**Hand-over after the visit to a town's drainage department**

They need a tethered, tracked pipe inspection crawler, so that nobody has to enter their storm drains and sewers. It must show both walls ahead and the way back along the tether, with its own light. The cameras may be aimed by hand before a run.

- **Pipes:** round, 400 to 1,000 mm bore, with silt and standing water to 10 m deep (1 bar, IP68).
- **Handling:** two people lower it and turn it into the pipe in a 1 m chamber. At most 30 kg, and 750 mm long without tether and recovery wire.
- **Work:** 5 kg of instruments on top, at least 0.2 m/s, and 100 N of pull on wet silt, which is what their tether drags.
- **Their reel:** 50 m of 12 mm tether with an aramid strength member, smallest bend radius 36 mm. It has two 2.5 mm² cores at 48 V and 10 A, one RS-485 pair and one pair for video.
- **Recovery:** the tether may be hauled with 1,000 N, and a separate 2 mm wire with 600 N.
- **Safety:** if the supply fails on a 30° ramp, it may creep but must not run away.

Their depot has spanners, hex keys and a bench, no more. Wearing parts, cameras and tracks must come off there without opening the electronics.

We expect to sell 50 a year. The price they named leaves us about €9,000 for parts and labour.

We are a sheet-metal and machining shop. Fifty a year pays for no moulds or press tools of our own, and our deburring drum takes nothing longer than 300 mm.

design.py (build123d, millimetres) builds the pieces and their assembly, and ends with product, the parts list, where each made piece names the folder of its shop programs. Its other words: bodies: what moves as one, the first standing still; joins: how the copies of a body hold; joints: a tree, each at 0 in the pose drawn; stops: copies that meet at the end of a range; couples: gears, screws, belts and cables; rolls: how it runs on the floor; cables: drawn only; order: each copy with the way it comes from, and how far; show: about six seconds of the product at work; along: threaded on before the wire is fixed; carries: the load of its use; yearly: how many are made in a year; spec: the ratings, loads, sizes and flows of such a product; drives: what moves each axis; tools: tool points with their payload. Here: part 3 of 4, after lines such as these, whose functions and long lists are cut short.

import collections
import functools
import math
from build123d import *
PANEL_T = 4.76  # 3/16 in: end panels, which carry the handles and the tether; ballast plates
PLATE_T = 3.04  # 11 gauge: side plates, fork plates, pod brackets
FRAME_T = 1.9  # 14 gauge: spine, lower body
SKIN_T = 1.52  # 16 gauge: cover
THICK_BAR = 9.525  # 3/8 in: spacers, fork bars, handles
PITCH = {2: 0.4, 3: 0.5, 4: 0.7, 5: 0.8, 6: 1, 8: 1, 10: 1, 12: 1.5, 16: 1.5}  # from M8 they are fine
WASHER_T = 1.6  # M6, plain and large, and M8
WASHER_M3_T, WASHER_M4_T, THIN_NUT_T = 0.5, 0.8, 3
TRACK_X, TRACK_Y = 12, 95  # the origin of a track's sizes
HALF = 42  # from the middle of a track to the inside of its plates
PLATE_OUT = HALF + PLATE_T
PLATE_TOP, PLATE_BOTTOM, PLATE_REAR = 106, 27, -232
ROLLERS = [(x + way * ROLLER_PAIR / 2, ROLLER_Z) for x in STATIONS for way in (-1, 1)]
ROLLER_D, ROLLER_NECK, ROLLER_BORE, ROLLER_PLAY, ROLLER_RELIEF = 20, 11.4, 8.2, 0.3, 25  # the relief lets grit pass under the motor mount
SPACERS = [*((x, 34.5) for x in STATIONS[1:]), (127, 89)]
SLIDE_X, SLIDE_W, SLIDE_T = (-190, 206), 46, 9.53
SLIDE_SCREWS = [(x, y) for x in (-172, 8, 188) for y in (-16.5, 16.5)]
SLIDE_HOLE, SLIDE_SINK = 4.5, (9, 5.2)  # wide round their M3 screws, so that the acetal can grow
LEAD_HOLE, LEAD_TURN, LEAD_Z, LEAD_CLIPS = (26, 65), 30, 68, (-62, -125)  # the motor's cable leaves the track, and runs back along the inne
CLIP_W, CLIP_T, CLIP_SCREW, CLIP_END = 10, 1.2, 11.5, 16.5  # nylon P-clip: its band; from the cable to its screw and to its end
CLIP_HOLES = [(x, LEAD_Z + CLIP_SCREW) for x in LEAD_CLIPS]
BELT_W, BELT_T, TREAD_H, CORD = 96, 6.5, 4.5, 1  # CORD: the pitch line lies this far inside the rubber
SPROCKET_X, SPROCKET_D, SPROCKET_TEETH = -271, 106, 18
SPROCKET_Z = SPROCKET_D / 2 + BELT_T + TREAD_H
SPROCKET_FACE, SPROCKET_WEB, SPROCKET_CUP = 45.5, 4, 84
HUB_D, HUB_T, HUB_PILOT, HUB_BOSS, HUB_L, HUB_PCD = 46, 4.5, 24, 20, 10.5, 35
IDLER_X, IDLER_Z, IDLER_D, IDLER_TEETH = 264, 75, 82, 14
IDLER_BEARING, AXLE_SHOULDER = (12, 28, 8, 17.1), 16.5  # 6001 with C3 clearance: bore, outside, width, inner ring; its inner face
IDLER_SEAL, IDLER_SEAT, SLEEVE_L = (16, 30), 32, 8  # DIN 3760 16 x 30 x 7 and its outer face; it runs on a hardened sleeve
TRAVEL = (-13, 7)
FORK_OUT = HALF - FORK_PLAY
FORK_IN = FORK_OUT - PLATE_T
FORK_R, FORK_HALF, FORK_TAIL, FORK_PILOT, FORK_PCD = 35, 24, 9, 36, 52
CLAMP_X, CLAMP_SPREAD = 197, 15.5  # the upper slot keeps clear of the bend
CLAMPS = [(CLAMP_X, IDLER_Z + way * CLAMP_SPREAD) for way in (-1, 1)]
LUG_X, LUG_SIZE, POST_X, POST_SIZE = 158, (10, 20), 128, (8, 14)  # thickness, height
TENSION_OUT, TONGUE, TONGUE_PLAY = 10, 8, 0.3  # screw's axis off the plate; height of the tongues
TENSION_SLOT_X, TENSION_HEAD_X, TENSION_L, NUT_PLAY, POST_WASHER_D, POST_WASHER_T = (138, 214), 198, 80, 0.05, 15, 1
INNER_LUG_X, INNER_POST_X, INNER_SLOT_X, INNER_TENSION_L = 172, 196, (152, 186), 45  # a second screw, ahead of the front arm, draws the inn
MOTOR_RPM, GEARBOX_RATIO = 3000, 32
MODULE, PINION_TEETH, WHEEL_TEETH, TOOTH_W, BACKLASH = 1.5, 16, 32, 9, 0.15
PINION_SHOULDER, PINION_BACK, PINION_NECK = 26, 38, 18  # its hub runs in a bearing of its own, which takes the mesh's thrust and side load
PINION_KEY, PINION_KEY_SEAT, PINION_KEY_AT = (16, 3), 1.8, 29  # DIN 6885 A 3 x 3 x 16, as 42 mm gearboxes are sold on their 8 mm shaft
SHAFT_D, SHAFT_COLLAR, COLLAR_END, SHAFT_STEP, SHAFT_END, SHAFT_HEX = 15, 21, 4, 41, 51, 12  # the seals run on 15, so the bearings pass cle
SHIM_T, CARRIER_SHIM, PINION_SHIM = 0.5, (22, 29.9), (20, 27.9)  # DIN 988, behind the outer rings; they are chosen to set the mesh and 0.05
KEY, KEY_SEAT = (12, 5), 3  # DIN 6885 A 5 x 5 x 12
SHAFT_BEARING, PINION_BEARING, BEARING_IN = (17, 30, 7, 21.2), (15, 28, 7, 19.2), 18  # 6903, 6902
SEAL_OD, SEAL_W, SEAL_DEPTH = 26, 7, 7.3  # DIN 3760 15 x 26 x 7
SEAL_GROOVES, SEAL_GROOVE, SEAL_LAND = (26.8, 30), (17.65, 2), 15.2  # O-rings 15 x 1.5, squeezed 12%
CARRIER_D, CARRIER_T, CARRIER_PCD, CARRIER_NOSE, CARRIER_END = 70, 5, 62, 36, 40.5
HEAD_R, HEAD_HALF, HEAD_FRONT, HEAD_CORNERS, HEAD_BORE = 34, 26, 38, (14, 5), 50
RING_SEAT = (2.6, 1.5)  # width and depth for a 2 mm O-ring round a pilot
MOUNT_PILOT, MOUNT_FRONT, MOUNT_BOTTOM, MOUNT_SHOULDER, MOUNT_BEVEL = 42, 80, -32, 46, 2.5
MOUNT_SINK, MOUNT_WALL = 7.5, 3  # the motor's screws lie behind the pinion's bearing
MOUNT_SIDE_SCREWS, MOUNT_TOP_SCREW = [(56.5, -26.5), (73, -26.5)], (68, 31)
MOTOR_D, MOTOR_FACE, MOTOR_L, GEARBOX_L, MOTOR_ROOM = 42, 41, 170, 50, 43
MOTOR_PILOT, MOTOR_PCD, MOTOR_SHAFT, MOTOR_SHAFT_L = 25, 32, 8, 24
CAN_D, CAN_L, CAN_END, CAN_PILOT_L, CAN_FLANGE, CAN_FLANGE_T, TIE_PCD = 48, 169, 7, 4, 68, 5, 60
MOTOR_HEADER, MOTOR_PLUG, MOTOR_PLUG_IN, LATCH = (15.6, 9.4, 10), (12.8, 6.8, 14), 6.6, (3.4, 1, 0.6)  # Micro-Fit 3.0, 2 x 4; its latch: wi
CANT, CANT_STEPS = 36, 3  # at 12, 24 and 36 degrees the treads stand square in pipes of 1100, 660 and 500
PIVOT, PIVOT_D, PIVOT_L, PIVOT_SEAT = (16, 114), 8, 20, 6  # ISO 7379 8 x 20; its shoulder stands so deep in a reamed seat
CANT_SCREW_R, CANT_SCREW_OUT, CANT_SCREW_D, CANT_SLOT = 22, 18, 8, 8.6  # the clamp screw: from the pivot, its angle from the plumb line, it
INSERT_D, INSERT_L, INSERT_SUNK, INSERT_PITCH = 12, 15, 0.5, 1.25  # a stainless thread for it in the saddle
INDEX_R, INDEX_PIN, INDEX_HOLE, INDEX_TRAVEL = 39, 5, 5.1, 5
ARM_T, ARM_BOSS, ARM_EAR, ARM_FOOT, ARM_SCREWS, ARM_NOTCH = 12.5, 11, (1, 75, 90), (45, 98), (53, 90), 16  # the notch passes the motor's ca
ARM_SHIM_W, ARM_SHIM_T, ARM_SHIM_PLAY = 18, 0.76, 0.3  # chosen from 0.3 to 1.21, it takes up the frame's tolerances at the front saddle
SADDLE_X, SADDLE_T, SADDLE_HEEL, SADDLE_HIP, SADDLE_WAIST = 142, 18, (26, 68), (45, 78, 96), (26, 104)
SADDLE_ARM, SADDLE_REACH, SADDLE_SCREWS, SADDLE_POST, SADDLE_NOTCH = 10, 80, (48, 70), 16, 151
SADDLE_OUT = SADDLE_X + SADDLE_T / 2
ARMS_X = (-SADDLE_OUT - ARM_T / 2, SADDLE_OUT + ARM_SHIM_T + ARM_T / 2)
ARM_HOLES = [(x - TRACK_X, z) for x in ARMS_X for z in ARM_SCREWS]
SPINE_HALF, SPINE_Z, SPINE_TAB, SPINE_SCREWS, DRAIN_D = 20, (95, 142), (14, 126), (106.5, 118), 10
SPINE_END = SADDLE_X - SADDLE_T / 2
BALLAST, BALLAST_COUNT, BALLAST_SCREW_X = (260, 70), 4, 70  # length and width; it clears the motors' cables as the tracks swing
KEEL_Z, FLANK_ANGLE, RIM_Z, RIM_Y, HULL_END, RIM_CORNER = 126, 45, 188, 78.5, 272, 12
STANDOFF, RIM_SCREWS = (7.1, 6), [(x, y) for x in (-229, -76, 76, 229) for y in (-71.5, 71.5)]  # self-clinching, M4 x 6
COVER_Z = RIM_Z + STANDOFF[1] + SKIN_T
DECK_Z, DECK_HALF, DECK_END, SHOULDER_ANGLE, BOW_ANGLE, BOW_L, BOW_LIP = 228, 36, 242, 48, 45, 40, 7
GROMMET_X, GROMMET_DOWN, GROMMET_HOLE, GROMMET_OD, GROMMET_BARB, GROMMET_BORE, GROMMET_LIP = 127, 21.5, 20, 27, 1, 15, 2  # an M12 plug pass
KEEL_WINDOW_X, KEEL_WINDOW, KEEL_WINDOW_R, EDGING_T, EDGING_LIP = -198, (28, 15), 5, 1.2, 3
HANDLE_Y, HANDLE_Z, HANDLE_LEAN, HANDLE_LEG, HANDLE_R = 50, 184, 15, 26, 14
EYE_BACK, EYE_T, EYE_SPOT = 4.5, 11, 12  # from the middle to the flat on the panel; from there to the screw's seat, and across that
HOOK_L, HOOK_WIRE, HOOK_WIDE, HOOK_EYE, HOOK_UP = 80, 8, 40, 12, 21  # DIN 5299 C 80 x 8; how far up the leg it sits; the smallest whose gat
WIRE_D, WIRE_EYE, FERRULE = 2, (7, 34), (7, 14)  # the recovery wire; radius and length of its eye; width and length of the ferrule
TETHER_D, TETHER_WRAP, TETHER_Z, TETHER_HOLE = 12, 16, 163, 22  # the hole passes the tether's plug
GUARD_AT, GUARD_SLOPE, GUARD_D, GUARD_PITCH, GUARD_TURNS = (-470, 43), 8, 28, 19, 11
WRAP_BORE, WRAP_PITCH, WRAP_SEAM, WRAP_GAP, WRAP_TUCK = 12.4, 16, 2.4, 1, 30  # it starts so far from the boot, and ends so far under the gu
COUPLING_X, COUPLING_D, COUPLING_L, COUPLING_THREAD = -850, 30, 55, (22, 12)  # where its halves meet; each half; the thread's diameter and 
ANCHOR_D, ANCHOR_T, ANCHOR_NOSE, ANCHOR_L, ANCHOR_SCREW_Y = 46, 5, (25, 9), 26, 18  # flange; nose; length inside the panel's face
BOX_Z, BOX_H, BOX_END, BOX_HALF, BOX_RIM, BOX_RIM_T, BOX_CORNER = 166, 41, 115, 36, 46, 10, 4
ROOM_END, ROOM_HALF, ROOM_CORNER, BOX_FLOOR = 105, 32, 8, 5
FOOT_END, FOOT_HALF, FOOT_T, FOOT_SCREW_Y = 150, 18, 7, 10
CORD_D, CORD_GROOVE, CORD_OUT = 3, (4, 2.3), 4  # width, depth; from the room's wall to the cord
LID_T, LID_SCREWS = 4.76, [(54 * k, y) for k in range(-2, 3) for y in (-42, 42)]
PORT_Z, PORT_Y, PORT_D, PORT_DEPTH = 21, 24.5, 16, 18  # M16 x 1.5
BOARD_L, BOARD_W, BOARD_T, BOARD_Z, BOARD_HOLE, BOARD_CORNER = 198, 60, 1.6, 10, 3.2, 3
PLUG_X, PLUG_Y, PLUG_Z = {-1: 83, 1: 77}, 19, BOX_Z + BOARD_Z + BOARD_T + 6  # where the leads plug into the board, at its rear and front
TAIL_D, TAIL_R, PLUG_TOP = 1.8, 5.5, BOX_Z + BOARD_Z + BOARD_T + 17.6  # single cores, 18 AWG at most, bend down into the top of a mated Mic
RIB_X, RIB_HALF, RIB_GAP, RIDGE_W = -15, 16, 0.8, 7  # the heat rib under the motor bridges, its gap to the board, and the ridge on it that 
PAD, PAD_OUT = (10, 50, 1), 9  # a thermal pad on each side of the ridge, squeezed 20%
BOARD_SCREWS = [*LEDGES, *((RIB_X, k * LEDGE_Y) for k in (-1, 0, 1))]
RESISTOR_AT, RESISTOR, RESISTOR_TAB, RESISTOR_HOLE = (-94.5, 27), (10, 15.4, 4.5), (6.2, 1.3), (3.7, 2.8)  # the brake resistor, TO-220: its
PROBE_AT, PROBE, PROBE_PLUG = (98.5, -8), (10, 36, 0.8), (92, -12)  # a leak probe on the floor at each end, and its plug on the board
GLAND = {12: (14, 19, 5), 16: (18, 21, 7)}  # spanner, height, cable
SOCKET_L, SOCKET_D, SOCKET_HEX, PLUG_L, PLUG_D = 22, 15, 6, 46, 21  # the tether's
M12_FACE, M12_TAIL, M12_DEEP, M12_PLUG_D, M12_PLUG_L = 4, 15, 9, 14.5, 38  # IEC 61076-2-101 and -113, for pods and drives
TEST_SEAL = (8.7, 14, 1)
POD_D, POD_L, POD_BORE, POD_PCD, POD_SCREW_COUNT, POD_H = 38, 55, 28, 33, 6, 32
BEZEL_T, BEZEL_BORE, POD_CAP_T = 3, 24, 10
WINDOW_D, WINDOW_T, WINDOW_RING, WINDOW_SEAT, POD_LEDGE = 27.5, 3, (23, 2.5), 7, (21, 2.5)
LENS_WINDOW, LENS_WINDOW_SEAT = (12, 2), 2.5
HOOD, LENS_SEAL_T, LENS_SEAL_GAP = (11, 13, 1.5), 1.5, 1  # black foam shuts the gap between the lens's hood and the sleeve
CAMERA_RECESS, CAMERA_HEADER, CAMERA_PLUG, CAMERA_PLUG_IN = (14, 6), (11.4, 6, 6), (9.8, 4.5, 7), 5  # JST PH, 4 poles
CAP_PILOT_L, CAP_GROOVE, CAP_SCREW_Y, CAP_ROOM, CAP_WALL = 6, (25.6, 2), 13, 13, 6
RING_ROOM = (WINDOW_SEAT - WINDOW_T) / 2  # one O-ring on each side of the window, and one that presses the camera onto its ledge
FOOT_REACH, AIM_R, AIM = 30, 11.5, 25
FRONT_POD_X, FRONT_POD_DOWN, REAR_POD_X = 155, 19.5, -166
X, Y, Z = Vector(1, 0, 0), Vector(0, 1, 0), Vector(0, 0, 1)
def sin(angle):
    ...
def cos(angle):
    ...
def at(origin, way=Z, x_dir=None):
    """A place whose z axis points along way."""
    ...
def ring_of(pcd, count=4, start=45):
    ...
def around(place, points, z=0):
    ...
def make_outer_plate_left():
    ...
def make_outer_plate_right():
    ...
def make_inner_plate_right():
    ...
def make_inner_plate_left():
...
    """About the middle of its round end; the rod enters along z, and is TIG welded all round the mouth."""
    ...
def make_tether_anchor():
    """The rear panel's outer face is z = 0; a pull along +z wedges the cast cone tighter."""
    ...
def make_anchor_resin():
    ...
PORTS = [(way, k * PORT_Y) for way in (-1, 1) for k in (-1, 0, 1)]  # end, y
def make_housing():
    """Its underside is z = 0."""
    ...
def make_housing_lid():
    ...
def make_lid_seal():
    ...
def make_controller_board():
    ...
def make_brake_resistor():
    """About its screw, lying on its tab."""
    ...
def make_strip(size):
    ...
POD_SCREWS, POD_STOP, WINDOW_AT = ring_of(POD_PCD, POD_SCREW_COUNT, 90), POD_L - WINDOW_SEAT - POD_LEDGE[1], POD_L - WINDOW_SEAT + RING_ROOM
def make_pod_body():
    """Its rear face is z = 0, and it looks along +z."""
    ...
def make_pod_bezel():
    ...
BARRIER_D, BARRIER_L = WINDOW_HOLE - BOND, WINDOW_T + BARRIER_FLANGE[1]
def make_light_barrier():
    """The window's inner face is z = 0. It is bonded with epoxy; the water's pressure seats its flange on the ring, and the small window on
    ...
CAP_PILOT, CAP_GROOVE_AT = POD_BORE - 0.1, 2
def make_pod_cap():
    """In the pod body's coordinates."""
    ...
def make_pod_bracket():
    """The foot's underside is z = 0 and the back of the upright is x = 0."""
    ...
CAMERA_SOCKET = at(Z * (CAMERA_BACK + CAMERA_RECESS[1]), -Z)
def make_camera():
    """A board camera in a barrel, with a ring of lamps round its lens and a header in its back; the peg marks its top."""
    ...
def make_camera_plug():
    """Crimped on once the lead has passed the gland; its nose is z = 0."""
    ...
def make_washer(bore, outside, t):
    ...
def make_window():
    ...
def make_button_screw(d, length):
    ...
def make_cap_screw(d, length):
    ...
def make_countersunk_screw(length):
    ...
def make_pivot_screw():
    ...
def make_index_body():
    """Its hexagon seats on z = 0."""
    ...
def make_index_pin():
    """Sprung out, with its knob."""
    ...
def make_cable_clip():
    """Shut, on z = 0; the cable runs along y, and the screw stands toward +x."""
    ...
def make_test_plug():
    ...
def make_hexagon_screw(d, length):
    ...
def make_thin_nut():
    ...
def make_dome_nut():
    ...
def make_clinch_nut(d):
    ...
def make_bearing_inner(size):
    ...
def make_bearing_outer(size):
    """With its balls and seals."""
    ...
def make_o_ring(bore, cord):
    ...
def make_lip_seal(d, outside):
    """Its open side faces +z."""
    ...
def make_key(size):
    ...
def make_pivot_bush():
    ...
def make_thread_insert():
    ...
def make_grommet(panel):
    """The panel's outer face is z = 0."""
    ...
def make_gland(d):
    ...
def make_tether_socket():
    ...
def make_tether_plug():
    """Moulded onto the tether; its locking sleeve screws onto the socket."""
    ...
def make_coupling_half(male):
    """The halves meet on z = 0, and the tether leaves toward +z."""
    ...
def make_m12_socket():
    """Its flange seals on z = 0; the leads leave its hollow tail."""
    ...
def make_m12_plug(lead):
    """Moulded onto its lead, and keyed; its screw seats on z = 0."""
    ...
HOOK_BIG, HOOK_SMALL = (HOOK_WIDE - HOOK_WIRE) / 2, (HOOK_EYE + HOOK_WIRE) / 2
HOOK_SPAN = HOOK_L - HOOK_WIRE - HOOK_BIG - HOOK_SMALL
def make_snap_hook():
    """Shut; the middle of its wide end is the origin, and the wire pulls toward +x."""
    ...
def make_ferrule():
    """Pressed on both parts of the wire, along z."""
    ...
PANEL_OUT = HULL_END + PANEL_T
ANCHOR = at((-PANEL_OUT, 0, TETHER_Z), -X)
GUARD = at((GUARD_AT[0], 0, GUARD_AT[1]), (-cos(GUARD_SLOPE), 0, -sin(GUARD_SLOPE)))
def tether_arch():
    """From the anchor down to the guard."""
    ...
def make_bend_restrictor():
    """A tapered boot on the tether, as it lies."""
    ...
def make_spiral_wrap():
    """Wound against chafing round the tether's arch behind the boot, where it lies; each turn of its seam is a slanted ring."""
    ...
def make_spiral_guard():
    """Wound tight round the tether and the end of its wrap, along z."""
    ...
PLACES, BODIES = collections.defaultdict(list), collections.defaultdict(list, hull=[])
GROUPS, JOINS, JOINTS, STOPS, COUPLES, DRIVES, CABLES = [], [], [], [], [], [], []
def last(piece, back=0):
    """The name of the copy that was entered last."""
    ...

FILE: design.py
def enter(piece, body, place):
    PLACES[piece].append(place)
    BODIES[body].append(last(piece))
    return last(piece)


def copies(piece, shape):
    return [place * shape for place in PLACES[piece]]


def step(names, way, travel):
    return [{"put": names, "from": [round(c, 4) for c in way], "travel": travel}]


def put(piece, body, places, travel=30, way=None, join=None):
    """Enters copies and gives their steps. Each comes along its own z unless way is given; join: (the other copy, the kind)."""
    lots = collections.defaultdict(list)
    for place in places if isinstance(places, list) else [places]:
        lots[tuple(round(c, 4) for c in way or Plane(place).z_dir)].append(enter(piece, body, place))
        if join:
            JOINS.append([last(piece), *join])
    return [s for along, names in lots.items() for s in step(names, along, travel)]


def aside(name, *steps):
    """Builds a group on the bench, and gives its name as a copy's."""
    GROUPS.append({"group": name, "steps": sum(steps, [])})
    return ["@" + name]


def bearing(size, place, inner_body, outer_body, way, shaft=None, seat=None):
    """shaft, seat: the copies that its rings are pressed on and in."""
    rings = [enter(f"Bearing {size} inner", inner_body, place), enter(f"Bearing {size} outer", outer_body, place)]
    JOINS.extend([ring, other, "press"] for ring, other in zip(rings, (shaft, seat)) if other)
    return step(rings, way, 40)


def hinge(name, on, point, axis, **more):
    JOINTS.append({"name": name, "type": "hinge", "on": on, "moves": name, "at": list(point), "axis": list(axis), **more})


def cable(d, finish, *points):
    CABLES.append({"d": d, "finish": finish, "through": [[body, list(p), list(Vector(way).normalized())] for body, p, way in points]})


FLIP, LEAD_END = Rot(180, 0, 0), BOX_END + M12_FACE + M12_PLUG_L
SPROCKET_PHASE, IDLER_PHASE = wheel_phase((SPROCKET_X, SPROCKET_Z), -1) % (360 / SPROCKET_TEETH), wheel_phase((IDLER_X, IDLER_Z), 1)
SPROCKET_WAY, IDLER_WAY = (Vector(cos(a), 0, sin(a)) for a in (SPROCKET_PHASE, IDLER_PHASE))
BEVEL_RATIO = WHEEL_TEETH / PINION_TEETH
MOTOR_PLUG_AT = MOTOR_L + MOTOR_HEADER[2] - MOTOR_PLUG_IN
PINION_PHASE = BEVEL_RATIO * SPROCKET_PHASE % (360 / PINION_TEETH) - 180 / PINION_TEETH


def fit_drive(hand, centre):
    """A sealed drive with its gears packed in grease, the same for both tracks; centre: the middle of its output shaft."""
    track, shaft, motor = f"{hand} track", f"{hand} sprocket", f"{hand} motor"
    turned, spun = at(centre, Y, SPROCKET_WAY), at(centre, X) * Rot(Z=PINION_PHASE)
    face, mouth = at(centre + X * MOTOR_FACE, -X), at(centre + X * MOUNT_FRONT, X)
    key = turned * at((SHAFT_BEARING[0] / 2 - KEY_SEAT, 0, KEY_AT), X, Z)
    # Every bearing is pressed on by its inner ring, on the bench; the outer rings then slide into their seats
    output = aside(f"{hand} output shaft", put("Output shaft", shaft, turned), put("Wheel key", shaft, key, 10), put("Bevel wheel", shaft, turned, 60),
                   *[bearing("6903", at(centre + Y * (way * BEARING_IN), Y * way), shaft, track, Y * way, shaft=last("Output shaft")) for way in (-1, 1)])
    carriers = {}
    for way in (-1, 1):
        place = at(centre, Y * way)
        carriers[way] = aside(f"{hand} carrier {1 + (way > 0)}",
                              put("Seal carrier", track, place),
                              put("Shaft O-ring", track, [place * Pos(Z=z + SEAL_GROOVE[1] / 2) for z in SEAL_GROOVES], 20),
                              put("Lip seal", track, place * Pos(Z=SEAL_IN), 20, join=(last("Seal carrier"), "press")),
                              put("Shim ring", track, place * Pos(Z=BEARING_OUT), 20, Y * -way),
                              put("Carrier O-ring", track, place * Pos(Z=HEAD_HALF - RING_SEAT[1] / 2), 20, Y * -way))
    gear_motor = aside(f"{hand} gear motor",
                       step([enter("Gear motor", track, face), enter("Gear motor shaft", motor, spun * Pos(Z=MOTOR_FACE) * FLIP)], X, 80),
                       put("Pinion key", motor, spun * at((MOTOR_SHAFT / 2 - PINION_KEY_SEAT, 0, PINION_KEY_AT), X, Z), 10))
    mount = put("Motor mount", track, Pos(centre))
    pinion = aside(f"{hand} pinion",
                   put("Bevel pinion", motor, spun),
                   bearing("6902", at(centre + X * PINION_SHOULDER, X), motor, track, X, shaft=last("Bevel pinion")))
    JOINS.append([last("Bearing 6902 outer"), last("Motor mount"), "glue"])  # with retaining compound, once the mesh has been tried
    power = aside(f"{hand} motor mount",
                  mount, step(gear_motor, X, 80),
                  put("Cap screw M4x10", track, around(face, ring_of(MOTOR_PCD), MOUNT_WALL)),
                  put("Pinion shim", track, at(centre + X * (PINION_SHOULDER + PINION_SEAT[1]), -X)),
                  step(pinion, -X, 30),
                  put("Mount O-ring", track, at(centre + X * (HEAD_FRONT - RING_SEAT[1] / 2), -X), 30))
    can = aside(f"{hand} motor can",
                put("Motor can", track, mouth),
                put("Can O-ring", track, mouth * Pos(Z=-RING_SEAT[1] / 2), 10, -X),
                put("Gland M16", track, mouth * Pos(Z=CAN_L)))
    screws = {way: around(at(centre, Y * way), ring_of(CARRIER_PCD), CARRIER_BACK) for way in (-1, 1)}
    drive = aside(f"{hand} drive",
                  put("Gear head", track, Pos(centre)),
                  step(carriers[-1], -Y, 30), put("Cap screw M4x12", track, screws[-1]),
                  step(output, Y, 90),
                  step(carriers[1], Y, 50), put("Cap screw M4x12", track, screws[1]),
                  step(power, X, 40),
                  # The lead is moulded to its drive plug only. Its bare end passes the eased gland and the can, and gets the motor plug; it is drawn back as the can slides on, and the gland is tightened
                  put("Motor plug", track, face * at(Z * -MOTOR_PLUG_AT, -Z), 15, join=(last("Gear motor"), "snap")), step(can, X, CAN_L),
                  put("Cap screw M4x55", track, around(mouth, ring_of(TIE_PCD), CAN_FLANGE_T), 60),
                  put("Test seal", track, at(centre - X * HEAD_R, -X)), put("Test plug", track, at(centre - X * (HEAD_R + TEST_SEAL[2]), -X)))
    hinge(shaft, track, centre, Y)
    hinge(motor, track, centre, X)
    COUPLES.append({"follows": motor, "drive": shaft, "ratio": -BEVEL_RATIO, "between": [last("Bevel pinion"), last("Bevel wheel")]})
    # 0.32 N m through 64:1 at 68% gives 13.9 N m; the driver's limit of 3.7 A gives 19.8
    DRIVES.append({"joint": shaft, "by": [last("Gear motor"), last("Gear motor shaft")], "rated": 10, "peak": 19.8, "speed": 6 * MOTOR_RPM / GEARBOX_RATIO / BEVEL_RATIO})
    return drive

def fit_fork(hand, centre, out):
    """The idler on its outer cheek, and its inner cheek; out points away from the hull."""
    fork, idler = f"{hand} fork", f"{hand} idler"
    outer, inner = at(centre, out), at(centre, -out)
    # Only the outer rings, which turn, are pressed; the axle slides through the inner rings, and the sleeves clamp them
    wheel = aside(f"{hand} idler",
                  put("Idler", idler, at(centre, out, IDLER_WAY)),
                  bearing("6001", outer * Pos(Z=AXLE_SHOULDER), fork, idler, out, seat=last("Idler")),
                  put("Idler axle", fork, inner, 80),
                  bearing("6001", inner * Pos(Z=AXLE_SHOULDER), fork, idler, -out, seat=last("Idler")),
                  put("Seal sleeve", fork, [place * Pos(Z=AXLE_BEARING_OUT) for place in (outer, inner)], 20, join=(last("Idler axle"), "glue")),
                  put("Idler seal", idler, [place * Pos(Z=IDLER_SEAL_IN) for place in (outer, inner)], 20, join=(last("Idler"), "press")))
    cheeks = []
    for piece, place, z, way in (("Axle flange", outer, FORK_IN, out), ("Idler drum", inner, -FORK_OUT, -out)):
        cheeks.append(aside(f"{hand} {piece.lower()}",
                            put("Fork plate", fork, outer * Pos(Z=z)),
                            put(piece, fork, place, 20, -out),
                            put("Countersunk screw M4x8", fork, around(outer, ring_of(FORK_PCD), z + PLATE_T))))
    hinge(idler, fork, centre, Y)
    return aside(f"{hand} fork", step(wheel, Z, 100), step(cheeks[0], out, 20), put("Countersunk screw M4x10", fork, outer * Pos(Z=AXLE_FLANGE_OUT))), cheeks[1]


def fit_tensioner(hand, axis, out):
    """axis: the screw's axis at x = 0. Two nuts, jammed on each other, are the screw's collar; the dome nut locks it against the post."""
    screw, place = f"{hand} tension screw", lambda x, way=X: at(axis + X * x, way, out)
    return aside(f"{hand} tensioner",
                 put("Tension lug", f"{hand} fork", place(LUG_X)),
                 put("Tension screw", screw, place(TENSION_HEAD_X), 90),
                 *[put("Thin nut", screw, place(POST_X + POST_SIZE[0] / 2 + NUT_PLAY + k * THIN_NUT_T), 25, -X) for k in (1, 0)],
                 put("Tension post", f"{hand} track", place(POST_X), 20, -X),
                 put("Dome nut", screw, place(POST_X - POST_SIZE[0] / 2 - NUT_PLAY, -X), 15))


def fit_inner_tensioner(hand, axis, out):
    """It draws its lug toward the post, which its head bears on; two jammed nuts behind the post push the fork back."""
    screw, place, reach = f"{hand} inner tension screw", lambda x: at(axis + X * x, X, out), POST_SIZE[0] / 2 + NUT_PLAY
    return aside(f"{hand} inner tensioner",
                 put("Tension post", f"{hand} track", place(INNER_POST_X)),
                 put("Inner tension screw", screw, place(INNER_POST_X + reach), 50),
                 *[put("Thin nut", screw, place(INNER_POST_X - reach - k * THIN_NUT_T), 40, -X) for k in (1, 2)],
                 put("Tension lug", f"{hand} fork", place(INNER_LUG_X), 25, -X))


def fit_track(hand, side):
    """One track, built on its outer plate."""
    track, fork, out = f"{hand} track", f"{hand} fork", Y * side
    point = lambda x, v, z: Vector(TRACK_X + x, side * (TRACK_Y + v), z)  # v: outward from the middle of the track
    face = lambda way, holes, v=PLATE_OUT: [at(point(x, way * v, z), out * way) for x, z in holes]
    centre, (axis, inner_axis) = point(SPROCKET_X, 0, SPROCKET_Z), (point(0, way * (PLATE_OUT + TENSION_OUT), IDLER_Z) for way in (1, -1))
    mount_holes = [(SPROCKET_X + x, SPROCKET_Z + z) for x, z in MOUNT_SIDE_SCREWS]
    clamps = lambda way: put("Washer M6", fork, face(way, CLAMPS)) + put("Button screw M6x16", fork, face(way, CLAMPS, PLATE_OUT + WASHER_T))
    post = lambda way, x: put("Large washer M5", track, face(-way, [(x, IDLER_Z)], -HALF)) + put("Button screw M5x8", track, face(-way, [(x, IDLER_Z)], POST_WASHER_T - HALF))
    lug = lambda way, x: put("Button screw M5x8", fork, face(-way, [(x, IDLER_Z)], -FORK_IN), 12)
    drive, (idler, cheek), tensioner = fit_drive(hand, centre), fit_fork(hand, point(IDLER_X, 0, IDLER_Z), out), fit_tensioner(hand, axis, out)
    inner_plate = aside(f"{hand} inner plate",
                        put(f"Inner plate {hand}", track, Pos(point(0, -HALF, 0))),
                        put("Track grommet", track, face(-1, [LEAD_HOLE]), 15),
                        put("Track arm", track, [at(X * x, X * side, out) for x in ARMS_X], 20, -out),
                        put("Button screw M6x12", track, face(1, ARM_HOLES, -HALF)),
                        *[put("Pivot bush", track, at((x + way * ARM_T / 2, side * PIVOT[0], PIVOT[1]), X * way), 15, join=(last("Track arm", way > 0), "press")) for x, way in zip(ARMS_X, (1, -1))],
                        step(fit_inner_tensioner(hand, inner_axis, -out), -out, 20), post(-1, INNER_POST_X),
                        step(cheek, out, 60), lug(-1, INNER_LUG_X))
    sprockets = {}
    for way in (-1, 1):
        place = at(centre, out * way, SPROCKET_WAY)
        cup = place * Pos(Z=SPROCKET_FACE) * FLIP
        sprockets[way] = aside(f"{hand} {'outer' if way > 0 else 'inner'} sprocket",
                               put("Sprocket", f"{hand} sprocket", cup),
                               put("Sprocket hub", f"{hand} sprocket", place * Pos(Z=SHAFT_STEP), 15),
                               put("Countersunk screw M4x8", f"{hand} sprocket", around(cup, HUB_SCREWS, SPROCKET_WEB)))
    steps = [put(f"Outer plate {hand}", track, Pos(point(0, HALF, 0))),
             step(tensioner, out, 20), post(1, POST_X),
             step(idler, -out, 30), lug(1, LUG_X),
             put("Fork bar", fork, face(-1, CLAMPS, 0)), clamps(1),
             step(drive, -out, 60), put("Button screw M6x12", track, face(1, mount_holes)),
             put("Spacer", track, face(-1, SPACERS, 0)), put("Button screw M6x12", track, face(1, SPACERS)),
             put("Roller axle", track, face(-1, ROLLERS, 0)), put("Button screw M5x12", track, face(1, ROLLERS))]
    rollers = [enter("Roller" if k > 1 else "Rear roller", f"{hand} roller {k}", place) for k, place in enumerate(face(1, ROLLERS, 0), 1)]
    # The axles' inner screws have high-strength threadlocker: the outer ones come out first, and the rollers slide off with the outer plate away
    steps += [step(rollers, -out, 90), step(inner_plate, -out, 60),
              put("Button screw M6x12", track, face(-1, mount_holes + SPACERS)), put("Button screw M5x12", track, face(-1, ROLLERS)),
              put("Cap screw M6x20", fork, face(-1, [(IDLER_X, IDLER_Z)], DRUM_FLOOR), 50), clamps(-1),
              put("Cable clip", track, [at(point(x, -PLATE_OUT, LEAD_Z), -out, Z) for x in LEAD_CLIPS]),
              put("Washer M4", track, face(-1, CLIP_HOLES, PLATE_OUT + 2 * CLIP_T)), put("Button screw M4x8", track, face(-1, CLIP_HOLES, PLATE_OUT + 2 * CLIP_T + WASHER_M4_T)),
              put("Button screw M5x12", track, [Pos(point(SPROCKET_X + MOUNT_TOP_SCREW[0], way * MOUNT_TOP_SCREW[1], PLATE_TOP)) for way in (-1, 1)]),
              put("Belt slide", track, Pos(point(0, 0, PLATE_TOP))),
              put("Washer M3", track, around(Pos(point(0, 0, PLATE_TOP)), SLIDE_SCREWS, SLIDE_T - SLIDE_SINK[1])),
              put("Button screw M3x8", track, around(Pos(point(0, 0, PLATE_TOP)), SLIDE_SCREWS, SLIDE_T - SLIDE_SINK[1] + WASHER_M3_T))]
    for way in (-1, 1):
        end = face(way, [(SPROCKET_X, SPROCKET_Z)], SHAFT_STEP + HUB_L)[0]
        steps += [step(sprockets[way], out * way, 30), put("Large washer M6", f"{hand} sprocket", end), put("Button screw M6x12", f"{hand} sprocket", end * Pos(Z=WASHER_T))]
    # The belt is endless: it slips on sideways with the fork drawn back, and the two screws, turned alike, then pull 200 N into each run, more than half the peak pull
    steps.append([{"put": [enter("Belt", track, at(point(0, 0, 0), -Y))], "in_place": "wound"}])

    for k, (x, z) in enumerate(ROLLERS, 1):
        hinge(f"{hand} roller {k}", track, point(x, 0, z), Y)
    JOINTS.append({"name": f"{hand} tension", "type": "slide", "on": track, "moves": fork, "at": list(point(CLAMP_X, 0, IDLER_Z)), "axis": [1, 0, 0], "range": list(TRAVEL)})
    for name, on in (("tension screw", axis + X * POST_X), ("inner tension screw", inner_axis + X * INNER_POST_X)):
        hinge(f"{hand} {name}", track, on, X, range=[-360 * t / PITCH[6] for t in TRAVEL[::-1]])
    STOPS.extend({"joint": f"{hand} tension", "at": t, "between": [last("Button screw M6x16"), f"Inner plate {hand}-1"]} for t in TRAVEL)
    COUPLES.append({"follows": f"{hand} tension", "drive": f"{hand} tension screw", "ratio": -PITCH[6] / 360, "between": [last("Tension lug", 1), last("Tension screw")]})
    COUPLES.append({"follows": f"{hand} inner tension screw", "drive": f"{hand} tension", "ratio": -360 / PITCH[6], "between": [last("Inner tension screw"), last("Tension lug")]})
    COUPLES.append({"follows": f"{hand} idler", "drive": f"{hand} sprocket", "between": [last("Idler"), last("Sprocket")], "belt": last("Belt")})
    return aside(track, *steps)


def hang_track(hand, side):
    """Builds a track, and hangs it on the saddles."""
    track, index, ends = f"{hand} track", f"{hand} index", list(zip(ARMS_X, (-1, 1)))
    on_arm = lambda x, way, hole: at((x + way * ARM_T / 2, side * hole[0], hole[1]), X * way)
    plunger, seats = on_arm(*ends[0], INDEX_HOLES[0]), [on_arm(x, way, CANT_SCREW) for x, way in ends]
    steps = [*step(fit_track(hand, side), Y * side, 60),
             *put("Arm shim", "hull", at(X * (SADDLE_OUT + ARM_SHIM_T / 2), X * side, Y * side), 60, -Z),
             *put("Pivot screw", "hull", [at((way * (SADDLE_OUT - PIVOT_SEAT), side * PIVOT[0], PIVOT[1]), X * way) for way in (-1, 1)], 35),  # to 3 N m
             *put("Washer M8", "hull", seats, 15),
             *put("Cap screw M8x30", "hull", [seat * Pos(Z=WASHER_T) for seat in seats], 35),
             *step([enter("Index body", track, plunger), enter("Index pin", index, plunger)], -X, 25)]
    JOINTS.append({"name": index, "type": "slide", "on": track, "moves": index, "at": list(plunger.position), "axis": [-1, 0, 0], "range": [0, INDEX_TRAVEL]})
    JOINTS.append({"name": f"{hand} cant", "type": "hinge", "on": "hull", "moves": track, "at": [0, side * PIVOT[0], PIVOT[1]], "axis": [side, 0, 0], "range": [0, CANT],
                   "after": {index: INDEX_TRAVEL}, "holds_by": [last("Track arm", 1), "Saddle-1"]})
    STOPS.extend({"joint": f"{hand} cant", "at": a, "between": [last("Cap screw M8x30", 1), last("Track arm", 1)]} for a in (0, CANT))
    # The motor's cable is clipped to the inner plate and passes through the rear arm; its free end lies so near the pivot's axis that the cant hardly changes its length
    lead, axis = GLAND[16][2], TRACK_X + SPROCKET_X
    y, along, gland = side * TRACK_Y, side * (TRACK_Y - PLATE_OUT - CLIP_T - lead / 2), axis + MOUNT_FRONT + CAN_L + GLAND[16][1]
    turn = [(track, (gland + LEAD_TURN * sin(a), y - side * LEAD_TURN * (1 - cos(a)), SPROCKET_Z + (LEAD_Z - SPROCKET_Z) * (a / 180) ** 3), (cos(a), -side * sin(a), 0)) for a in (0, 60, 120, 180)]
    cable(lead, "black rubber", (track, (axis + MOTOR_FACE + MOTOR_PLUG_AT + MOTOR_PLUG[2], y, SPROCKET_Z), X), *turn,
          *[(track, (x, along, LEAD_Z), -X) for x in (TRACK_X + LEAD_CLIPS[0] + CLIP_W / 2, TRACK_X + LEAD_CLIPS[1], ARMS_X[0] - ARM_T / 2)],
          ("hull", (KEEL_WINDOW_X, side * 5, KEEL_Z + 6), (0, -0.25 * side, 1)),
          *[("hull", (into - LEAD_END, side * PORT_Y, BOX_Z + PORT_Z), X) for into in (-2, 10)])
    return steps


def fit_pod(name, bracket):
    """A pod on its bracket; bracket: the place of the bracket on the cover."""
    pod = bracket * at((PLATE_T + POD_CAP_T, 0, POD_H), X)
    ahead, back, seat = Plane(pod).z_dir, pod * Pos(Z=-POD_CAP_T) * FLIP, POD_L - WINDOW_SEAT
    cap = aside(f"{name} cap", put("Pod cap", "hull", pod), put("Cap O-ring", "hull", pod * Pos(Z=CAP_GROOVE_AT + CAP_GROOVE[1] / 2), 10), put("Gland M12", "hull", back))
    glass, camera = pod * Pos(Z=WINDOW_AT), at(pod.position, ahead, Z.cross(ahead))
    window = aside(f"{name} window",
                   put("Light barrier", "hull", glass),
                   put("Lens window", "hull", glass * Pos(Z=BARRIER_L - LENS_WINDOW_SEAT), 10, join=(last("Light barrier"), "glue")),
                   put("Window", "hull", glass, 10, -ahead, join=(last("Light barrier"), "glue")),
                   put("Lens seal", "hull", glass * FLIP, 10, join=(last("Light barrier"), "glue")))
    body = aside(name,
                 put("Pod body", "hull", pod),
                 put("Window O-ring", "hull", pod * Pos(Z=seat + RING_ROOM / 2), 15),
                 step(window, ahead, 15),
                 put("Window O-ring", "hull", pod * Pos(Z=POD_L - RING_ROOM / 2), 15),
                 put("Pod bezel", "hull", pod * Pos(Z=POD_L), 15),
                 put("Cap screw M2x8", "hull", around(pod, POD_SCREWS, POD_L + BEZEL_T), 15),
                 put("Camera", "hull", camera, 60, -ahead),
                 put("Window O-ring", "hull", pod * Pos(Z=CAP_PILOT_L + RING_ROOM / 2), 15, -ahead),
                 # The lead is moulded to its pod plug only. Its bare end passes the eased gland and the cap, and gets the camera plug; it is drawn back as the cap goes on
                 put("Camera plug", "hull", camera * CAMERA_SOCKET * Pos(Z=CAMERA_HEADER[2] - CAMERA_PLUG_IN), 15, join=(last("Camera"), "press")), step(cap, -ahead, 20),
                 put("Cap screw M2x16", "hull", around(back, POD_SCREWS), 25))
    foot = [(FOOT_REACH, way * AIM_R) for way in (-1, 1)]
    return [*put("Pod bracket", "hull", bracket),
            *put("Washer M4", "hull", around(bracket, foot, PLATE_T)),
            *put("Hexagon screw M4x8", "hull", around(bracket, foot, PLATE_T + WASHER_M4_T)),  # a spanner reaches them under the pod, to aim it
            *step(body, ahead, 30),
            *put("Button screw M3x8", "hull", around(back, [(way * CAP_SCREW_Y, 0) for way in (-1, 1)], PLATE_T), 12)]


BRACKETS = {"left pod": shoulder(1).location * Pos(FRONT_POD_X, FRONT_POD_DOWN), "right pod": shoulder(-1).location * Pos(FRONT_POD_X, -FRONT_POD_DOWN),
            "rear pod": Pos(REAR_POD_X, 0, DECK_Z) * Rot(Z=180)}
HANDLES = {way: at((way * (PANEL_OUT + EYE_BACK), 0, HANDLE_Z), Z, X * way) * Rot(Y=HANDLE_LEAN) * Pos(Z=EYE_FLOOR) for way in (1, -1)}
HOOK = HANDLES[-1] * Pos(HOOK_BIG - HOOK_WIRE / 2 - THICK_BAR / 2, HANDLE_Y, HOOK_UP)
WIRE = HOOK * at(X * (HOOK_SPAN + HOOK_SMALL - HOOK_WIRE / 2 - WIRE_D / 2), X, Z)  # the wire's eye lies in its xz plane
COUPLING = {way: at((COUPLING_X, 0, COUPLING_D / 2), X * way) for way in (1, -1)}


def fit_frame():
    tabs = lambda x, turn: [at((way * x, 0, z), X * way * turn) for way in (-1, 1) for z in SPINE_SCREWS]
    return [*put("Spine", "hull", Location()),
            *put("Clinch nut M5", "hull", tabs(SPINE_END - FRAME_T, -1), 10, join=("Spine-1", "press")),
            *put("Clinch nut M5", "hull", [Pos(way * BALLAST_SCREW_X, 0, SPINE_Z[0] + FRAME_T) for way in (-1, 1)], 10, join=("Spine-1", "press")),
            *put("Saddle", "hull", [at(X * (way * SPINE_END), X * way, Y * way) for way in (-1, 1)]),
            *put("Thread insert", "hull", [at((way * (SADDLE_OUT - INSERT_SUNK), side * CANT_SCREW[0], CANT_SCREW[1]), X * way) for way in (-1, 1) for side in (-1, 1)], 20),
            *put("Cap screw M5x12", "hull", tabs(SPINE_END + SADDLE_T - SADDLE_SINK[1], 1)),
            # The number of plates is corrected once the robot has been weighed in water; the same screws hold fewer
            *[s for k in range(BALLAST_COUNT) for s in put("Ballast plate", "hull", Pos(Z=SPINE_Z[0] - (k + 1) * PANEL_T), 30, -Z)],
            *put("Cap screw M5x25", "hull", [at((way * BALLAST_SCREW_X, 0, SPINE_Z[0] - BALLAST_COUNT * PANEL_T), -Z) for way in (-1, 1)])]


def fit_lower_body():
    """The end panels are TIG welded on before anything else is fitted."""
    shell = aside("lower body",
                  put("Lower body", "hull", Location()),
                  put("Front panel", "hull", at(X * HULL_END, X), join=("Lower body-1", "weld")),
                  put("Rear panel", "hull", at(X * -HULL_END, -X, -Y), join=("Lower body-1", "weld")),
                  put("Cover standoff", "hull", around(Location(), RIM_SCREWS, RIM_Z), 10, -Z, join=("Lower body-1", "press")),
                  [{"put": [enter("Keel edging", "hull", Location())], "in_place": "wound"}])  # a strip, pushed on all round the edge
    return [*step(shell, Z, 60),
            *put("Button screw M5x10", "hull", [flank(way).location * Pos(x, way * s, FRAME_T) for way in (-1, 1) for x in (-SADDLE_X, SADDLE_X) for s in SADDLE_SCREWS], 15)]


def port(way, y, out=0):
    return at((way * (BOX_END + out), y, BOX_Z + PORT_Z), X * way)


def fit_housing():
    """Every lead plugs in from outside, so a track, a pod or the cover comes off with the lid shut."""
    base, drives = Pos(Z=BOX_Z), [port(way, y) for way, y in PORTS if way < 0 and y]
    rib = base * Pos(Z=BOARD_Z - RIB_GAP)
    board = aside("controller",
                  put("Controller board", "hull", base * Pos(Z=BOARD_Z)),
                  put("Brake resistor", "hull", rib * Pos(RESISTOR_AT), 10, join=("Controller board-1", "solder")))
    box = aside("housing",
                put("Housing", "hull", base),
                put("Leak probe", "hull", [base * Pos(way * PROBE_AT[0], PROBE_AT[1], BOX_FLOOR) for way in (-1, 1)], 50, join=("Housing-1", "glue")),
                put("Tether socket", "hull", port(-1, 0)),
                put("Drive socket", "hull", drives),
                put("Pod socket", "hull", [port(way, y) for way, y in PORTS if way > 0]),
                put("Thermal pad", "hull", [rib * Pos(RIB_X + way * PAD_OUT) for way in (-1, 1)], 50, join=("Housing-1", "glue")),
                step(board, Z, 50),
                put("Button screw M3x6", "hull", [*around(base, BOARD_SCREWS, BOARD_Z + BOARD_T), *around(rib, [RESISTOR_AT], RESISTOR_TAB[1])], 40))  # the resistor lies on thermal paste
    return [*step(box, Z, 60),
            *put("Cap screw M5x16", "hull", around(base, [(i * SADDLE_X, k * FOOT_SCREW_Y) for i in (-1, 1) for k in (-1, 1)], FOOT_T), 40),
            *put("Drive plug", "hull", [p * Pos(Z=M12_FACE) for p in drives], 15),
            *put("Lid seal", "hull", base * Pos(Z=BOX_H - CORD_GROOVE[1] / 2), 10),
            *put("Housing lid", "hull", base * Pos(Z=BOX_H)),
            *put("Button screw M4x12", "hull", around(base, LID_SCREWS, BOX_H + LID_T)),
            *put("Test seal", "hull", base * Pos(Z=BOX_H + LID_T)),
            *put("Test plug", "hull", base * Pos(Z=BOX_H + LID_T + TEST_SEAL[2]))]


def fit_tether():
    """The robot keeps a short tail, made up with its anchor, plug and coupling; the reel's tether parts from it at the coupling."""
    plug = port(-1, 0, SOCKET_HEX + 2)
    anchor = aside("tether anchor", put("Tether anchor", "hull", ANCHOR), put("Bend restrictor", "hull", Location(), 20, -X, join=("Tether anchor-1", "glue")),
                   [{"put": [enter("Anchor resin", "hull", ANCHOR)], "in_place": "poured"}])
    JOINS.append(["Anchor resin-1", "Tether anchor-1", "glue"])
    return [{"put": [enter("Tether plug", "hull", plug)], "path": [[-PLUG_L, 0, 0], [0, 0, TETHER_Z - BOX_Z - PORT_Z], [BOX_END - PANEL_OUT, 0, 0]]},
            *step(anchor, -X, 40),
            *put("Button screw M5x10", "hull", around(ANCHOR, [(way * ANCHOR_SCREW_Y, 0) for way in (-1, 1)], ANCHOR_T)),
            *[{"put": [enter(piece, "hull", where)], "in_place": "wound"} for piece, where in (("Spiral wrap", Location()), ("Spiral guard", GUARD))],
            *put("Coupling plug", "hull", COUPLING[1], 40, Z), *put("Coupling socket", "hull", COUPLING[-1])]


def fit_cover():
    cover = aside("cover",
                  put("Cover", "hull", Location()),
                  put("Clinch nut M4", "hull", [b * Pos(FOOT_REACH, way * AIM_R, -SKIN_T) * FLIP for b in BRACKETS.values() for way in (-1, 1)], 8, join=("Cover-1", "press")),
                  put("Cover grommet", "hull", [shoulder(way).location * Pos(x, way * GROMMET_DOWN) for way in (-1, 1) for x in (-GROMMET_X, GROMMET_X)], 10))
    pods = [s for name, bracket in BRACKETS.items() for s in fit_pod(name, bracket)]
    # The pods come from the bench shut and with their leads. Their plugs pass the grommets of the raised cover; the pods go on last, as the front ones stand over two of its screws
    return [*put("Pod plug", "hull", [port(way, y, M12_FACE) for way, y in PORTS if way > 0], 15),
            *step(cover, Z, 40),
            *put("Button screw M4x12", "hull", around(Location(), RIM_SCREWS, COVER_Z), 15),
            *pods]


def fit_handle(way):
    steps = put("Handle", "hull", HANDLES[way])
    if way < 0:
        steps.append({"put": [enter("Snap hook", "hull", HOOK)], "along": last("Handle")})
        JOINS.append([last("Snap hook"), last("Handle"), "linked"])
    eyes = around(HANDLES[way], [(0, -HANDLE_Y), (0, HANDLE_Y)], -EYE_FLOOR)
    handle = aside(f"{'front' if way > 0 else 'rear'} handle", steps, put("Handle eye", "hull", eyes, 20, -Plane(HANDLES[way]).z_dir, join=(last("Handle"), "weld")))
    return [*step(handle, X * way, 30), *put("Button screw M6x16", "hull", [eye * at(EYE_AXIS * (EYE_T - EYE_BACK), EYE_AXIS) for eye in eyes])]


def fit_wire():
    return put("Ferrule", "hull", WIRE * Pos(Z=WIRE_EYE[1]))


def lay_cables():
    """The tether, its recovery wire, the leads of the three pods, and the tails inside the housing."""
    port_z, lead, hull = BOX_Z + PORT_Z, GLAND[12][2], lambda *points: [("hull", p, way) for p, way in points]
    plug_end, guard, arch = -BOX_END - SOCKET_HEX - 2 - PLUG_L, Plane(GUARD), tether_arch()
    for way, y in PORTS:
        inward, rise, to = X * -way, PLUG_X[way] + 2 * TAIL_R, y / PORT_Y * PLUG_Y
        cable(TAIL_D, "black rubber", *hull(((way * (ROOM_END + 2), y, port_z), inward), ((way * (rise + TAIL_R), y, port_z), inward), ((way * rise, y, PLUG_TOP), Z),
                                            ((way * (rise - TAIL_R), (y + to) / 2, PLUG_TOP + TAIL_R), inward + Y * ((to - y) / 2 / TAIL_R)),
                                            *[((way * PLUG_X[way], to, z), -Z) for z in (PLUG_TOP, PLUG_Z)]))
    for way in (-1, 1):
        x, y = PROBE_PLUG
        cable(TAIL_D, "black rubber", *hull(*[((way * (x + 2 * TAIL_R), y, z), Z) for z in (BOX_Z + BOX_FLOOR + PROBE[2], port_z + 1)], ((way * (x + TAIL_R), y, port_z + 1 + TAIL_R), X * -way),
                                            *[((way * x, y, z), -Z) for z in (port_z + 1, PLUG_Z)]))
    cable(TETHER_D, "black rubber", *hull(((plug_end + 10, 0, port_z), -X), ((plug_end - 2, 0, port_z), -X), ((ANCHOR_L + 2 - PANEL_OUT, 0, TETHER_Z), -X),
                                          *[(arch @ (k / 12), arch % (k / 12)) for k in range(13)], (guard.origin + guard.z_dir * WRAP_TUCK, guard.z_dir)))
    into = lambda way, z: ((COUPLING[way] * Pos(Z=z)).position, -X)
    cable(TETHER_WRAP, "black rubber", *hull(*[(guard.origin + guard.z_dir * z, guard.z_dir) for z in (WRAP_TUCK, GUARD_PITCH * GUARD_TURNS)], into(1, COUPLING_L), into(1, COUPLING_L - 15)))
    cable(TETHER_WRAP, "black rubber", *hull(into(-1, COUPLING_L - 15), into(-1, COUPLING_L), ((COUPLING_X - 3 * COUPLING_L, 0, TETHER_WRAP / 2), -X)))
    (r, throat), wire = WIRE_EYE, Plane(WIRE)
    eye = [((side * x, 0, z), (0, 0, side)) for side in (-1, 1) for x, z in ((WIRE_D / 2, throat + FERRULE[1]), (WIRE_D / 2, throat), (r, r))[::-side]]
    eye = [(wire.from_local_coords(p), wire.from_local_coords(way) - wire.origin) for p, way in [*eye[:3], ((0, 0, 0), (1, 0, 0)), *eye[3:]]]
    cable(WIRE_D, "stainless steel", *hull(*eye, (wire.origin + Vector(-160, 0, -45), (-1, 0, -0.25))))

    def from_pod(name):
        pod = Plane(BRACKETS[name] * at((PLATE_T + POD_CAP_T, 0, POD_H), X))
        return [(pod.origin + pod.z_dir * z, -pod.z_dir) for z in (CAMERA_SOCKET.position.Z - CAMERA_HEADER[2] + CAMERA_PLUG_IN - CAMERA_PLUG[2], -POD_CAP_T - GLAND[12][1])]

    def to_plug(k):
        return [((LEAD_END + out, k * PORT_Y, port_z), -X) for out in (4, -10)]

    # The loops are slack for raising the cover
    for name, way, loop, k in (("left pod", 1, [((160, 53, port_z + 7), X), ((205, 55, port_z + 6), X), ((222, 40, port_z + 3), -Y), ((205, PORT_Y, port_z), -X)], 1),
                               ("right pod", -1, [((162, -40, port_z + 13), (1, 0.2, 0)), ((215, -38, port_z + 11), X), ((235, -19, port_z + 6), Y), ((215, 0, port_z), -X)], 0)):
        skin = shoulder(way)
        down, on = -skin.z_dir, lambda x, h: skin.from_local_coords((x, way * GROMMET_DOWN, h))
        cable(lead, "light grey plastic", *hull(*from_pod(name), (on(GROMMET_X - 7, 14), down), (on(GROMMET_X, -1), down + X), *loop, *to_plug(k)))
    skin = shoulder(-1)
    cable(lead, "light grey plastic", *hull(*from_pod("rear pod"), ((-124, -30, DECK_Z + 25), (0.1, -1, -0.5)), ((-126, -52, DECK_Z + 1), (-0.1, -0.2, -1)),
                                     (skin.from_local_coords((-GROMMET_X, -GROMMET_DOWN, -1)), (0, 0.2, -1)), ((-104, -48, port_z + 1), X),
                                     ((145, -53, port_z + 1), X), ((182, -55, port_z + 2), X), ((199, -40, port_z + 1), Y), ((182, -PORT_Y, port_z), -X), *to_plug(-1)))


STEPS = [*fit_frame(), *hang_track("left", 1), *hang_track("right", -1), *fit_lower_body(), *fit_housing(), *fit_tether(), *fit_cover(), *fit_handle(1), *fit_handle(-1), *fit_wire()]
lay_cables()

if __name__ == "__main__":
    assembly = Compound(children=[
        *copies("Outer plate left", make_outer_plate_left()),  # Outer plate left
        *copies("Outer plate right", make_outer_plate_right()),  # Outer plate right
        *copies("Inner plate left", make_inner_plate_left()),  # Inner plate left
        *copies("Inner plate right", make_inner_plate_right()),  # Inner plate right
        *copies("Roller axle", make_roller_axle()),  # Roller axle
        *copies("Spacer", make_spacer()),  # Spacer
        *copies("Fork bar", make_fork_bar()),  # Fork bar
        *copies("Roller", make_roller()),  # Roller
        *copies("Rear roller", make_rear_roller()),  # Rear roller
        *copies("Belt slide", make_belt_slide()),  # Belt slide
        *copies("Sprocket", make_sprocket()),  # Sprocket
        *copies("Sprocket hub", make_sprocket_hub()),  # Sprocket hub
        *copies("Idler", make_idler()),  # Idler
        *copies("Idler axle", make_idler_axle()),  # Idler axle
        *copies("Seal sleeve", make_seal_sleeve()),  # Seal sleeve
        *copies("Fork plate", make_fork_plate()),  # Fork plate
        *copies("Axle flange", make_axle_flange()),  # Axle flange
        *copies("Idler drum", make_idler_drum()),  # Idler drum
        *copies("Tension lug", make_tension_lug()),  # Tension lug
        *copies("Tension post", make_tension_post()),  # Tension post
        *copies("Gear head", make_gear_head()),  # Gear head
        *copies("Motor mount", make_motor_mount()),  # Motor mount
        *copies("Motor can", make_motor_can()),  # Motor can
        *copies("Seal carrier", make_seal_carrier()),  # Seal carrier
        *copies("Output shaft", make_output_shaft()),  # Output shaft
        *copies("Track arm", make_track_arm()),  # Track arm
        *copies("Arm shim", make_arm_shim()),  # Arm shim
        *copies("Saddle", make_saddle()),  # Saddle
        *copies("Spine", make_spine()),  # Spine
        *copies("Ballast plate", make_ballast_plate()),  # Ballast plate
        *copies("Lower body", make_lower_body()),  # Lower body

        *copies("Front panel", make_front_panel()),  # Front panel
        *copies("Rear panel", make_rear_panel()),  # Rear panel
        *copies("Cover", make_cover()),  # Cover
        *copies("Handle", make_handle()),  # Handle
        *copies("Handle eye", make_handle_eye()),  # Handle eye
        *copies("Tether anchor", make_tether_anchor()),  # Tether anchor
        *copies("Housing", make_housing()),  # Housing
        *copies("Housing lid", make_housing_lid()),  # Housing lid
        *copies("Controller board", make_controller_board()),  # Controller board
        *copies("Pod body", make_pod_body()),  # Pod body
        *copies("Pod bezel", make_pod_bezel()),  # Pod bezel
        *copies("Light barrier", make_light_barrier()),  # Light barrier
        *copies("Pod cap", make_pod_cap()),  # Pod cap
        *copies("Pod bracket", make_pod_bracket()),  # Pod bracket
        *copies("Belt", make_belt()),  # Belt
        *copies("Gear motor", make_gear_motor()),  # Gear motor
        *copies("Gear motor shaft", make_gear_motor_shaft()),  # Gear motor shaft
        *copies("Motor plug", make_motor_plug()),  # Motor plug
        *copies("Bevel pinion", make_bevel_pinion()),  # Bevel pinion
        *copies("Bevel wheel", make_bevel_wheel()),  # Bevel wheel
        *copies("Wheel key", make_key(KEY)),  # Wheel key
        *copies("Pinion key", make_key(PINION_KEY)),  # Pinion key
        *copies("Shim ring", make_washer(*CARRIER_SHIM, SHIM_T)),  # Shim ring
        *copies("Pinion shim", make_washer(*PINION_SHIM, SHIM_T)),  # Pinion shim
        *copies("Bearing 6903 inner", make_bearing_inner(SHAFT_BEARING)),  # Bearing 6903 inner
        *copies("Bearing 6903 outer", make_bearing_outer(SHAFT_BEARING)),  # Bearing 6903 outer
        *copies("Bearing 6902 inner", make_bearing_inner(PINION_BEARING)),  # Bearing 6902 inner
        *copies("Bearing 6902 outer", make_bearing_outer(PINION_BEARING)),  # Bearing 6902 outer
        *copies("Bearing 6001 inner", make_bearing_inner(IDLER_BEARING)),  # Bearing 6001 inner
        *copies("Bearing 6001 outer", make_bearing_outer(IDLER_BEARING)),  # Bearing 6001 outer
        *copies("Pivot bush", make_pivot_bush()),  # Pivot bush
        *copies("Thread insert", make_thread_insert()),  # Thread insert
        *copies("Lip seal", make_lip_seal(SHAFT_D, SEAL_OD)),  # Lip seal
        *copies("Idler seal", make_lip_seal(*IDLER_SEAL)),  # Idler seal
        *copies("Shaft O-ring", make_o_ring((SHAFT_D + SEAL_GROOVE[0]) / 2 - 1.5, 1.5)),  # Shaft O-ring
        *copies("Carrier O-ring", make_o_ring(HEAD_BORE, 2)),  # Carrier O-ring
        *copies("Mount O-ring", make_o_ring(MOUNT_PILOT, 2)),  # Mount O-ring
        *copies("Can O-ring", make_o_ring(CAN_D, 2)),  # Can O-ring
        *copies("Cap O-ring", make_o_ring((POD_BORE + CAP_GROOVE[0]) / 2 - 1.5, 1.5)),  # Cap O-ring
        *copies("Window O-ring", make_o_ring(*WINDOW_RING)),  # Window O-ring
        *copies("Lid seal", make_lid_seal()),  # Lid seal
        *copies("Thermal pad", make_strip(PAD)),  # Thermal pad
        *copies("Brake resistor", make_brake_resistor()),  # Brake resistor
        *copies("Leak probe", make_strip(PROBE)),  # Leak probe
        *copies("Camera", make_camera()),  # Camera
        *copies("Camera plug", make_camera_plug()),  # Camera plug
        *copies("Window", make_window()),  # Window
        *copies("Lens window", make_washer(0, *LENS_WINDOW)),  # Lens window
        *copies("Lens seal", make_washer(HOOD[0], BARRIER_D, LENS_SEAL_T)),  # Lens seal
        *copies("Gland M12", make_gland(12)),  # Gland M12
        *copies("Gland M16", make_gland(16)),  # Gland M16
        *copies("Track grommet", make_grommet(PLATE_T)),  # Track grommet
        *copies("Cover grommet", make_grommet(SKIN_T)),  # Cover grommet
        *copies("Keel edging", make_keel_edging()),  # Keel edging
        *copies("Cable clip", make_cable_clip()),  # Cable clip
        *copies("Drive socket", make_m12_socket()),  # Drive socket
        *copies("Pod socket", make_m12_socket()),  # Pod socket
        *copies("Drive plug", make_m12_plug(GLAND[16][2])),  # Drive plug
        *copies("Pod plug", make_m12_plug(GLAND[12][2])),  # Pod plug
        *copies("Tether socket", make_tether_socket()),  # Tether socket
        *copies("Tether plug", make_tether_plug()),  # Tether plug
        *copies("Anchor resin", make_anchor_resin()),  # Anchor resin
        *copies("Coupling plug", make_coupling_half(True)),  # Coupling plug
        *copies("Coupling socket", make_coupling_half(False)),  # Coupling socket
        *copies("Bend restrictor", make_bend_restrictor()),  # Bend restrictor
        *copies("Spiral wrap", make_spiral_wrap()),  # Spiral wrap
        *copies("Spiral guard", make_spiral_guard()),  # Spiral guard
        *copies("Snap hook", make_snap_hook()),  # Snap hook
        *copies("Ferrule", make_ferrule()),  # Ferrule
        *copies("Test plug", make_test_plug()),  # Test plug
        *copies("Test seal", make_washer(*TEST_SEAL)),  # Test seal
        *copies("Pivot screw", make_pivot_screw()),  # Pivot screw
        *copies("Index body", make_index_body()),  # Index body
        *copies("Index pin", make_index_pin()),  # Index pin
        *copies("Tension screw", make_hexagon_screw(6, TENSION_L)),  # Tension screw
        *copies("Inner tension screw", make_hexagon_screw(6, INNER_TENSION_L)),  # Inner tension screw
        *copies("Hexagon screw M4x8", make_hexagon_screw(4, 8)),  # Hexagon screw M4x8
        *copies("Thin nut", make_thin_nut()),  # Thin nut
        *copies("Dome nut", make_dome_nut()),  # Dome nut
        *copies("Clinch nut M4", make_clinch_nut(4)),  # Clinch nut M4
        *copies("Clinch nut M5", make_clinch_nut(5)),  # Clinch nut M5
        *copies("Cover standoff", make_washer(4, *STANDOFF)),  # Cover standoff
        *copies("Washer M3", make_washer(3.2, 7, WASHER_M3_T)),  # Washer M3
        *copies("Washer M4", make_washer(4.3, 9, WASHER_M4_T)),  # Washer M4
        *copies("Washer M6", make_washer(6.4, 12, WASHER_T)),  # Washer M6
        *copies("Washer M8", make_washer(8.4, 16, WASHER_T)),  # Washer M8
        *copies("Large washer M6", make_washer(6.4, 18, WASHER_T)),  # Large washer M6
        *copies("Large washer M5", make_washer(5.3, POST_WASHER_D, POST_WASHER_T)),  # Large washer M5
        *copies("Button screw M3x6", make_button_screw(3, 6)),  # Button screw M3x6
        *copies("Button screw M3x8", make_button_screw(3, 8)),  # Button screw M3x8
        *copies("Button screw M4x8", make_button_screw(4, 8)),  # Button screw M4x8
        *copies("Button screw M4x12", make_button_screw(4, 12)),  # Button screw M4x12
        *copies("Button screw M5x8", make_button_screw(5, 8)),  # Button screw M5x8
        *copies("Button screw M5x10", make_button_screw(5, 10)),  # Button screw M5x10
        *copies("Button screw M5x12", make_button_screw(5, 12)),  # Button screw M5x12
        *copies("Button screw M6x12", make_button_screw(6, 12)),  # Button screw M6x12
        *copies("Button screw M6x16", make_button_screw(6, 16)),  # Button screw M6x16
        *copies("Cap screw M2x8", make_cap_screw(2, 8)),  # Cap screw M2x8
        *copies("Cap screw M2x16", make_cap_screw(2, 16)),  # Cap screw M2x16
        *copies("Cap screw M4x10", make_cap_screw(4, 10)),  # Cap screw M4x10
        *copies("Cap screw M4x12", make_cap_screw(4, 12)),  # Cap screw M4x12
        *copies("Cap screw M4x55", make_cap_screw(4, 55)),  # Cap screw M4x55
        *copies("Cap screw M5x12", make_cap_screw(5, 12)),  # Cap screw M5x12
        *copies("Cap screw M5x16", make_cap_screw(5, 16)),  # Cap screw M5x16
        *copies("Cap screw M5x25", make_cap_screw(5, 25)),  # Cap screw M5x25
        *copies("Cap screw M6x20", make_cap_screw(6, 20)),  # Cap screw M6x20
        *copies("Cap screw M8x30", make_cap_screw(CANT_SCREW_D, 30)),  # Cap screw M8x30
        *copies("Countersunk screw M4x8", make_countersunk_screw(8)),  # Countersunk screw M4x8
        *copies("Countersunk screw M4x10", make_countersunk_screw(10)),  # Countersunk screw M4x10
    ])


def made(material, finish, *names):
    return {name: {"folder": name.lower().replace(" ", "_"), "material": material, "finish": finish} for name in names}


def bought(name, material="stainless steel 304", finish="stainless steel", **more):
    return {"bought": name, "material": material, "finish": finish, **more}


def rubber(name, finish="black rubber"):
    return bought(name, "rubber NBR", finish)


def thread(male, d, start, end, x=0, y=0):
    return {"male": male, "d": d, "pitch": PITCH[d], "from": [x, y, start], "to": [x, y, end]}


def driven(left, right):
    """The joints' values once each belt has run so far."""
    values = {"roll": (left + right) / 2}
    for hand, travel in (("left", left), ("right", right)):
        values[f"{hand} sprocket"] = round(math.degrees(travel / (SPROCKET_D / 2 + CORD)))
        values.update({f"{hand} roller {k + 1}": round(math.degrees(travel / (ROLLER_D / 2 + CORD))) for k in range(len(ROLLERS))})
    return values


SOCKET_THREAD = {"male": True, "d": SOCKET_D, "pitch": 1, "from": [0, 0, SOCKET_HEX + 2], "to": [0, 0, SOCKET_L]}
PLUG_THREAD = {"male": False, "d": SOCKET_D, "pitch": 1, "from": [0, 0, 0], "to": [0, 0, SOCKET_L - SOCKET_HEX - 2]}
COUPLING_SCREW = {"d": COUPLING_THREAD[0], "pitch": 1.5, "from": [0, 0, 0]}
M12_SOCKET = {"grams": 21, "threads": [thread(True, PORT_D, 0, -M12_TAIL), {**thread(False, 12, M12_FACE, M12_FACE - M12_DEEP), "pitch": 1}]}
M12_PLUG = {"grams": 15, "threads": [{**thread(True, 12, 0, 1 - M12_DEEP), "pitch": 1}]}
SCREWS = {"Button screw": "ISO7380", "Cap screw": "ISO4762", "Countersunk screw": "ISO10642", "Hexagon screw": "ISO4017"}  # all go in with medium threadlocker
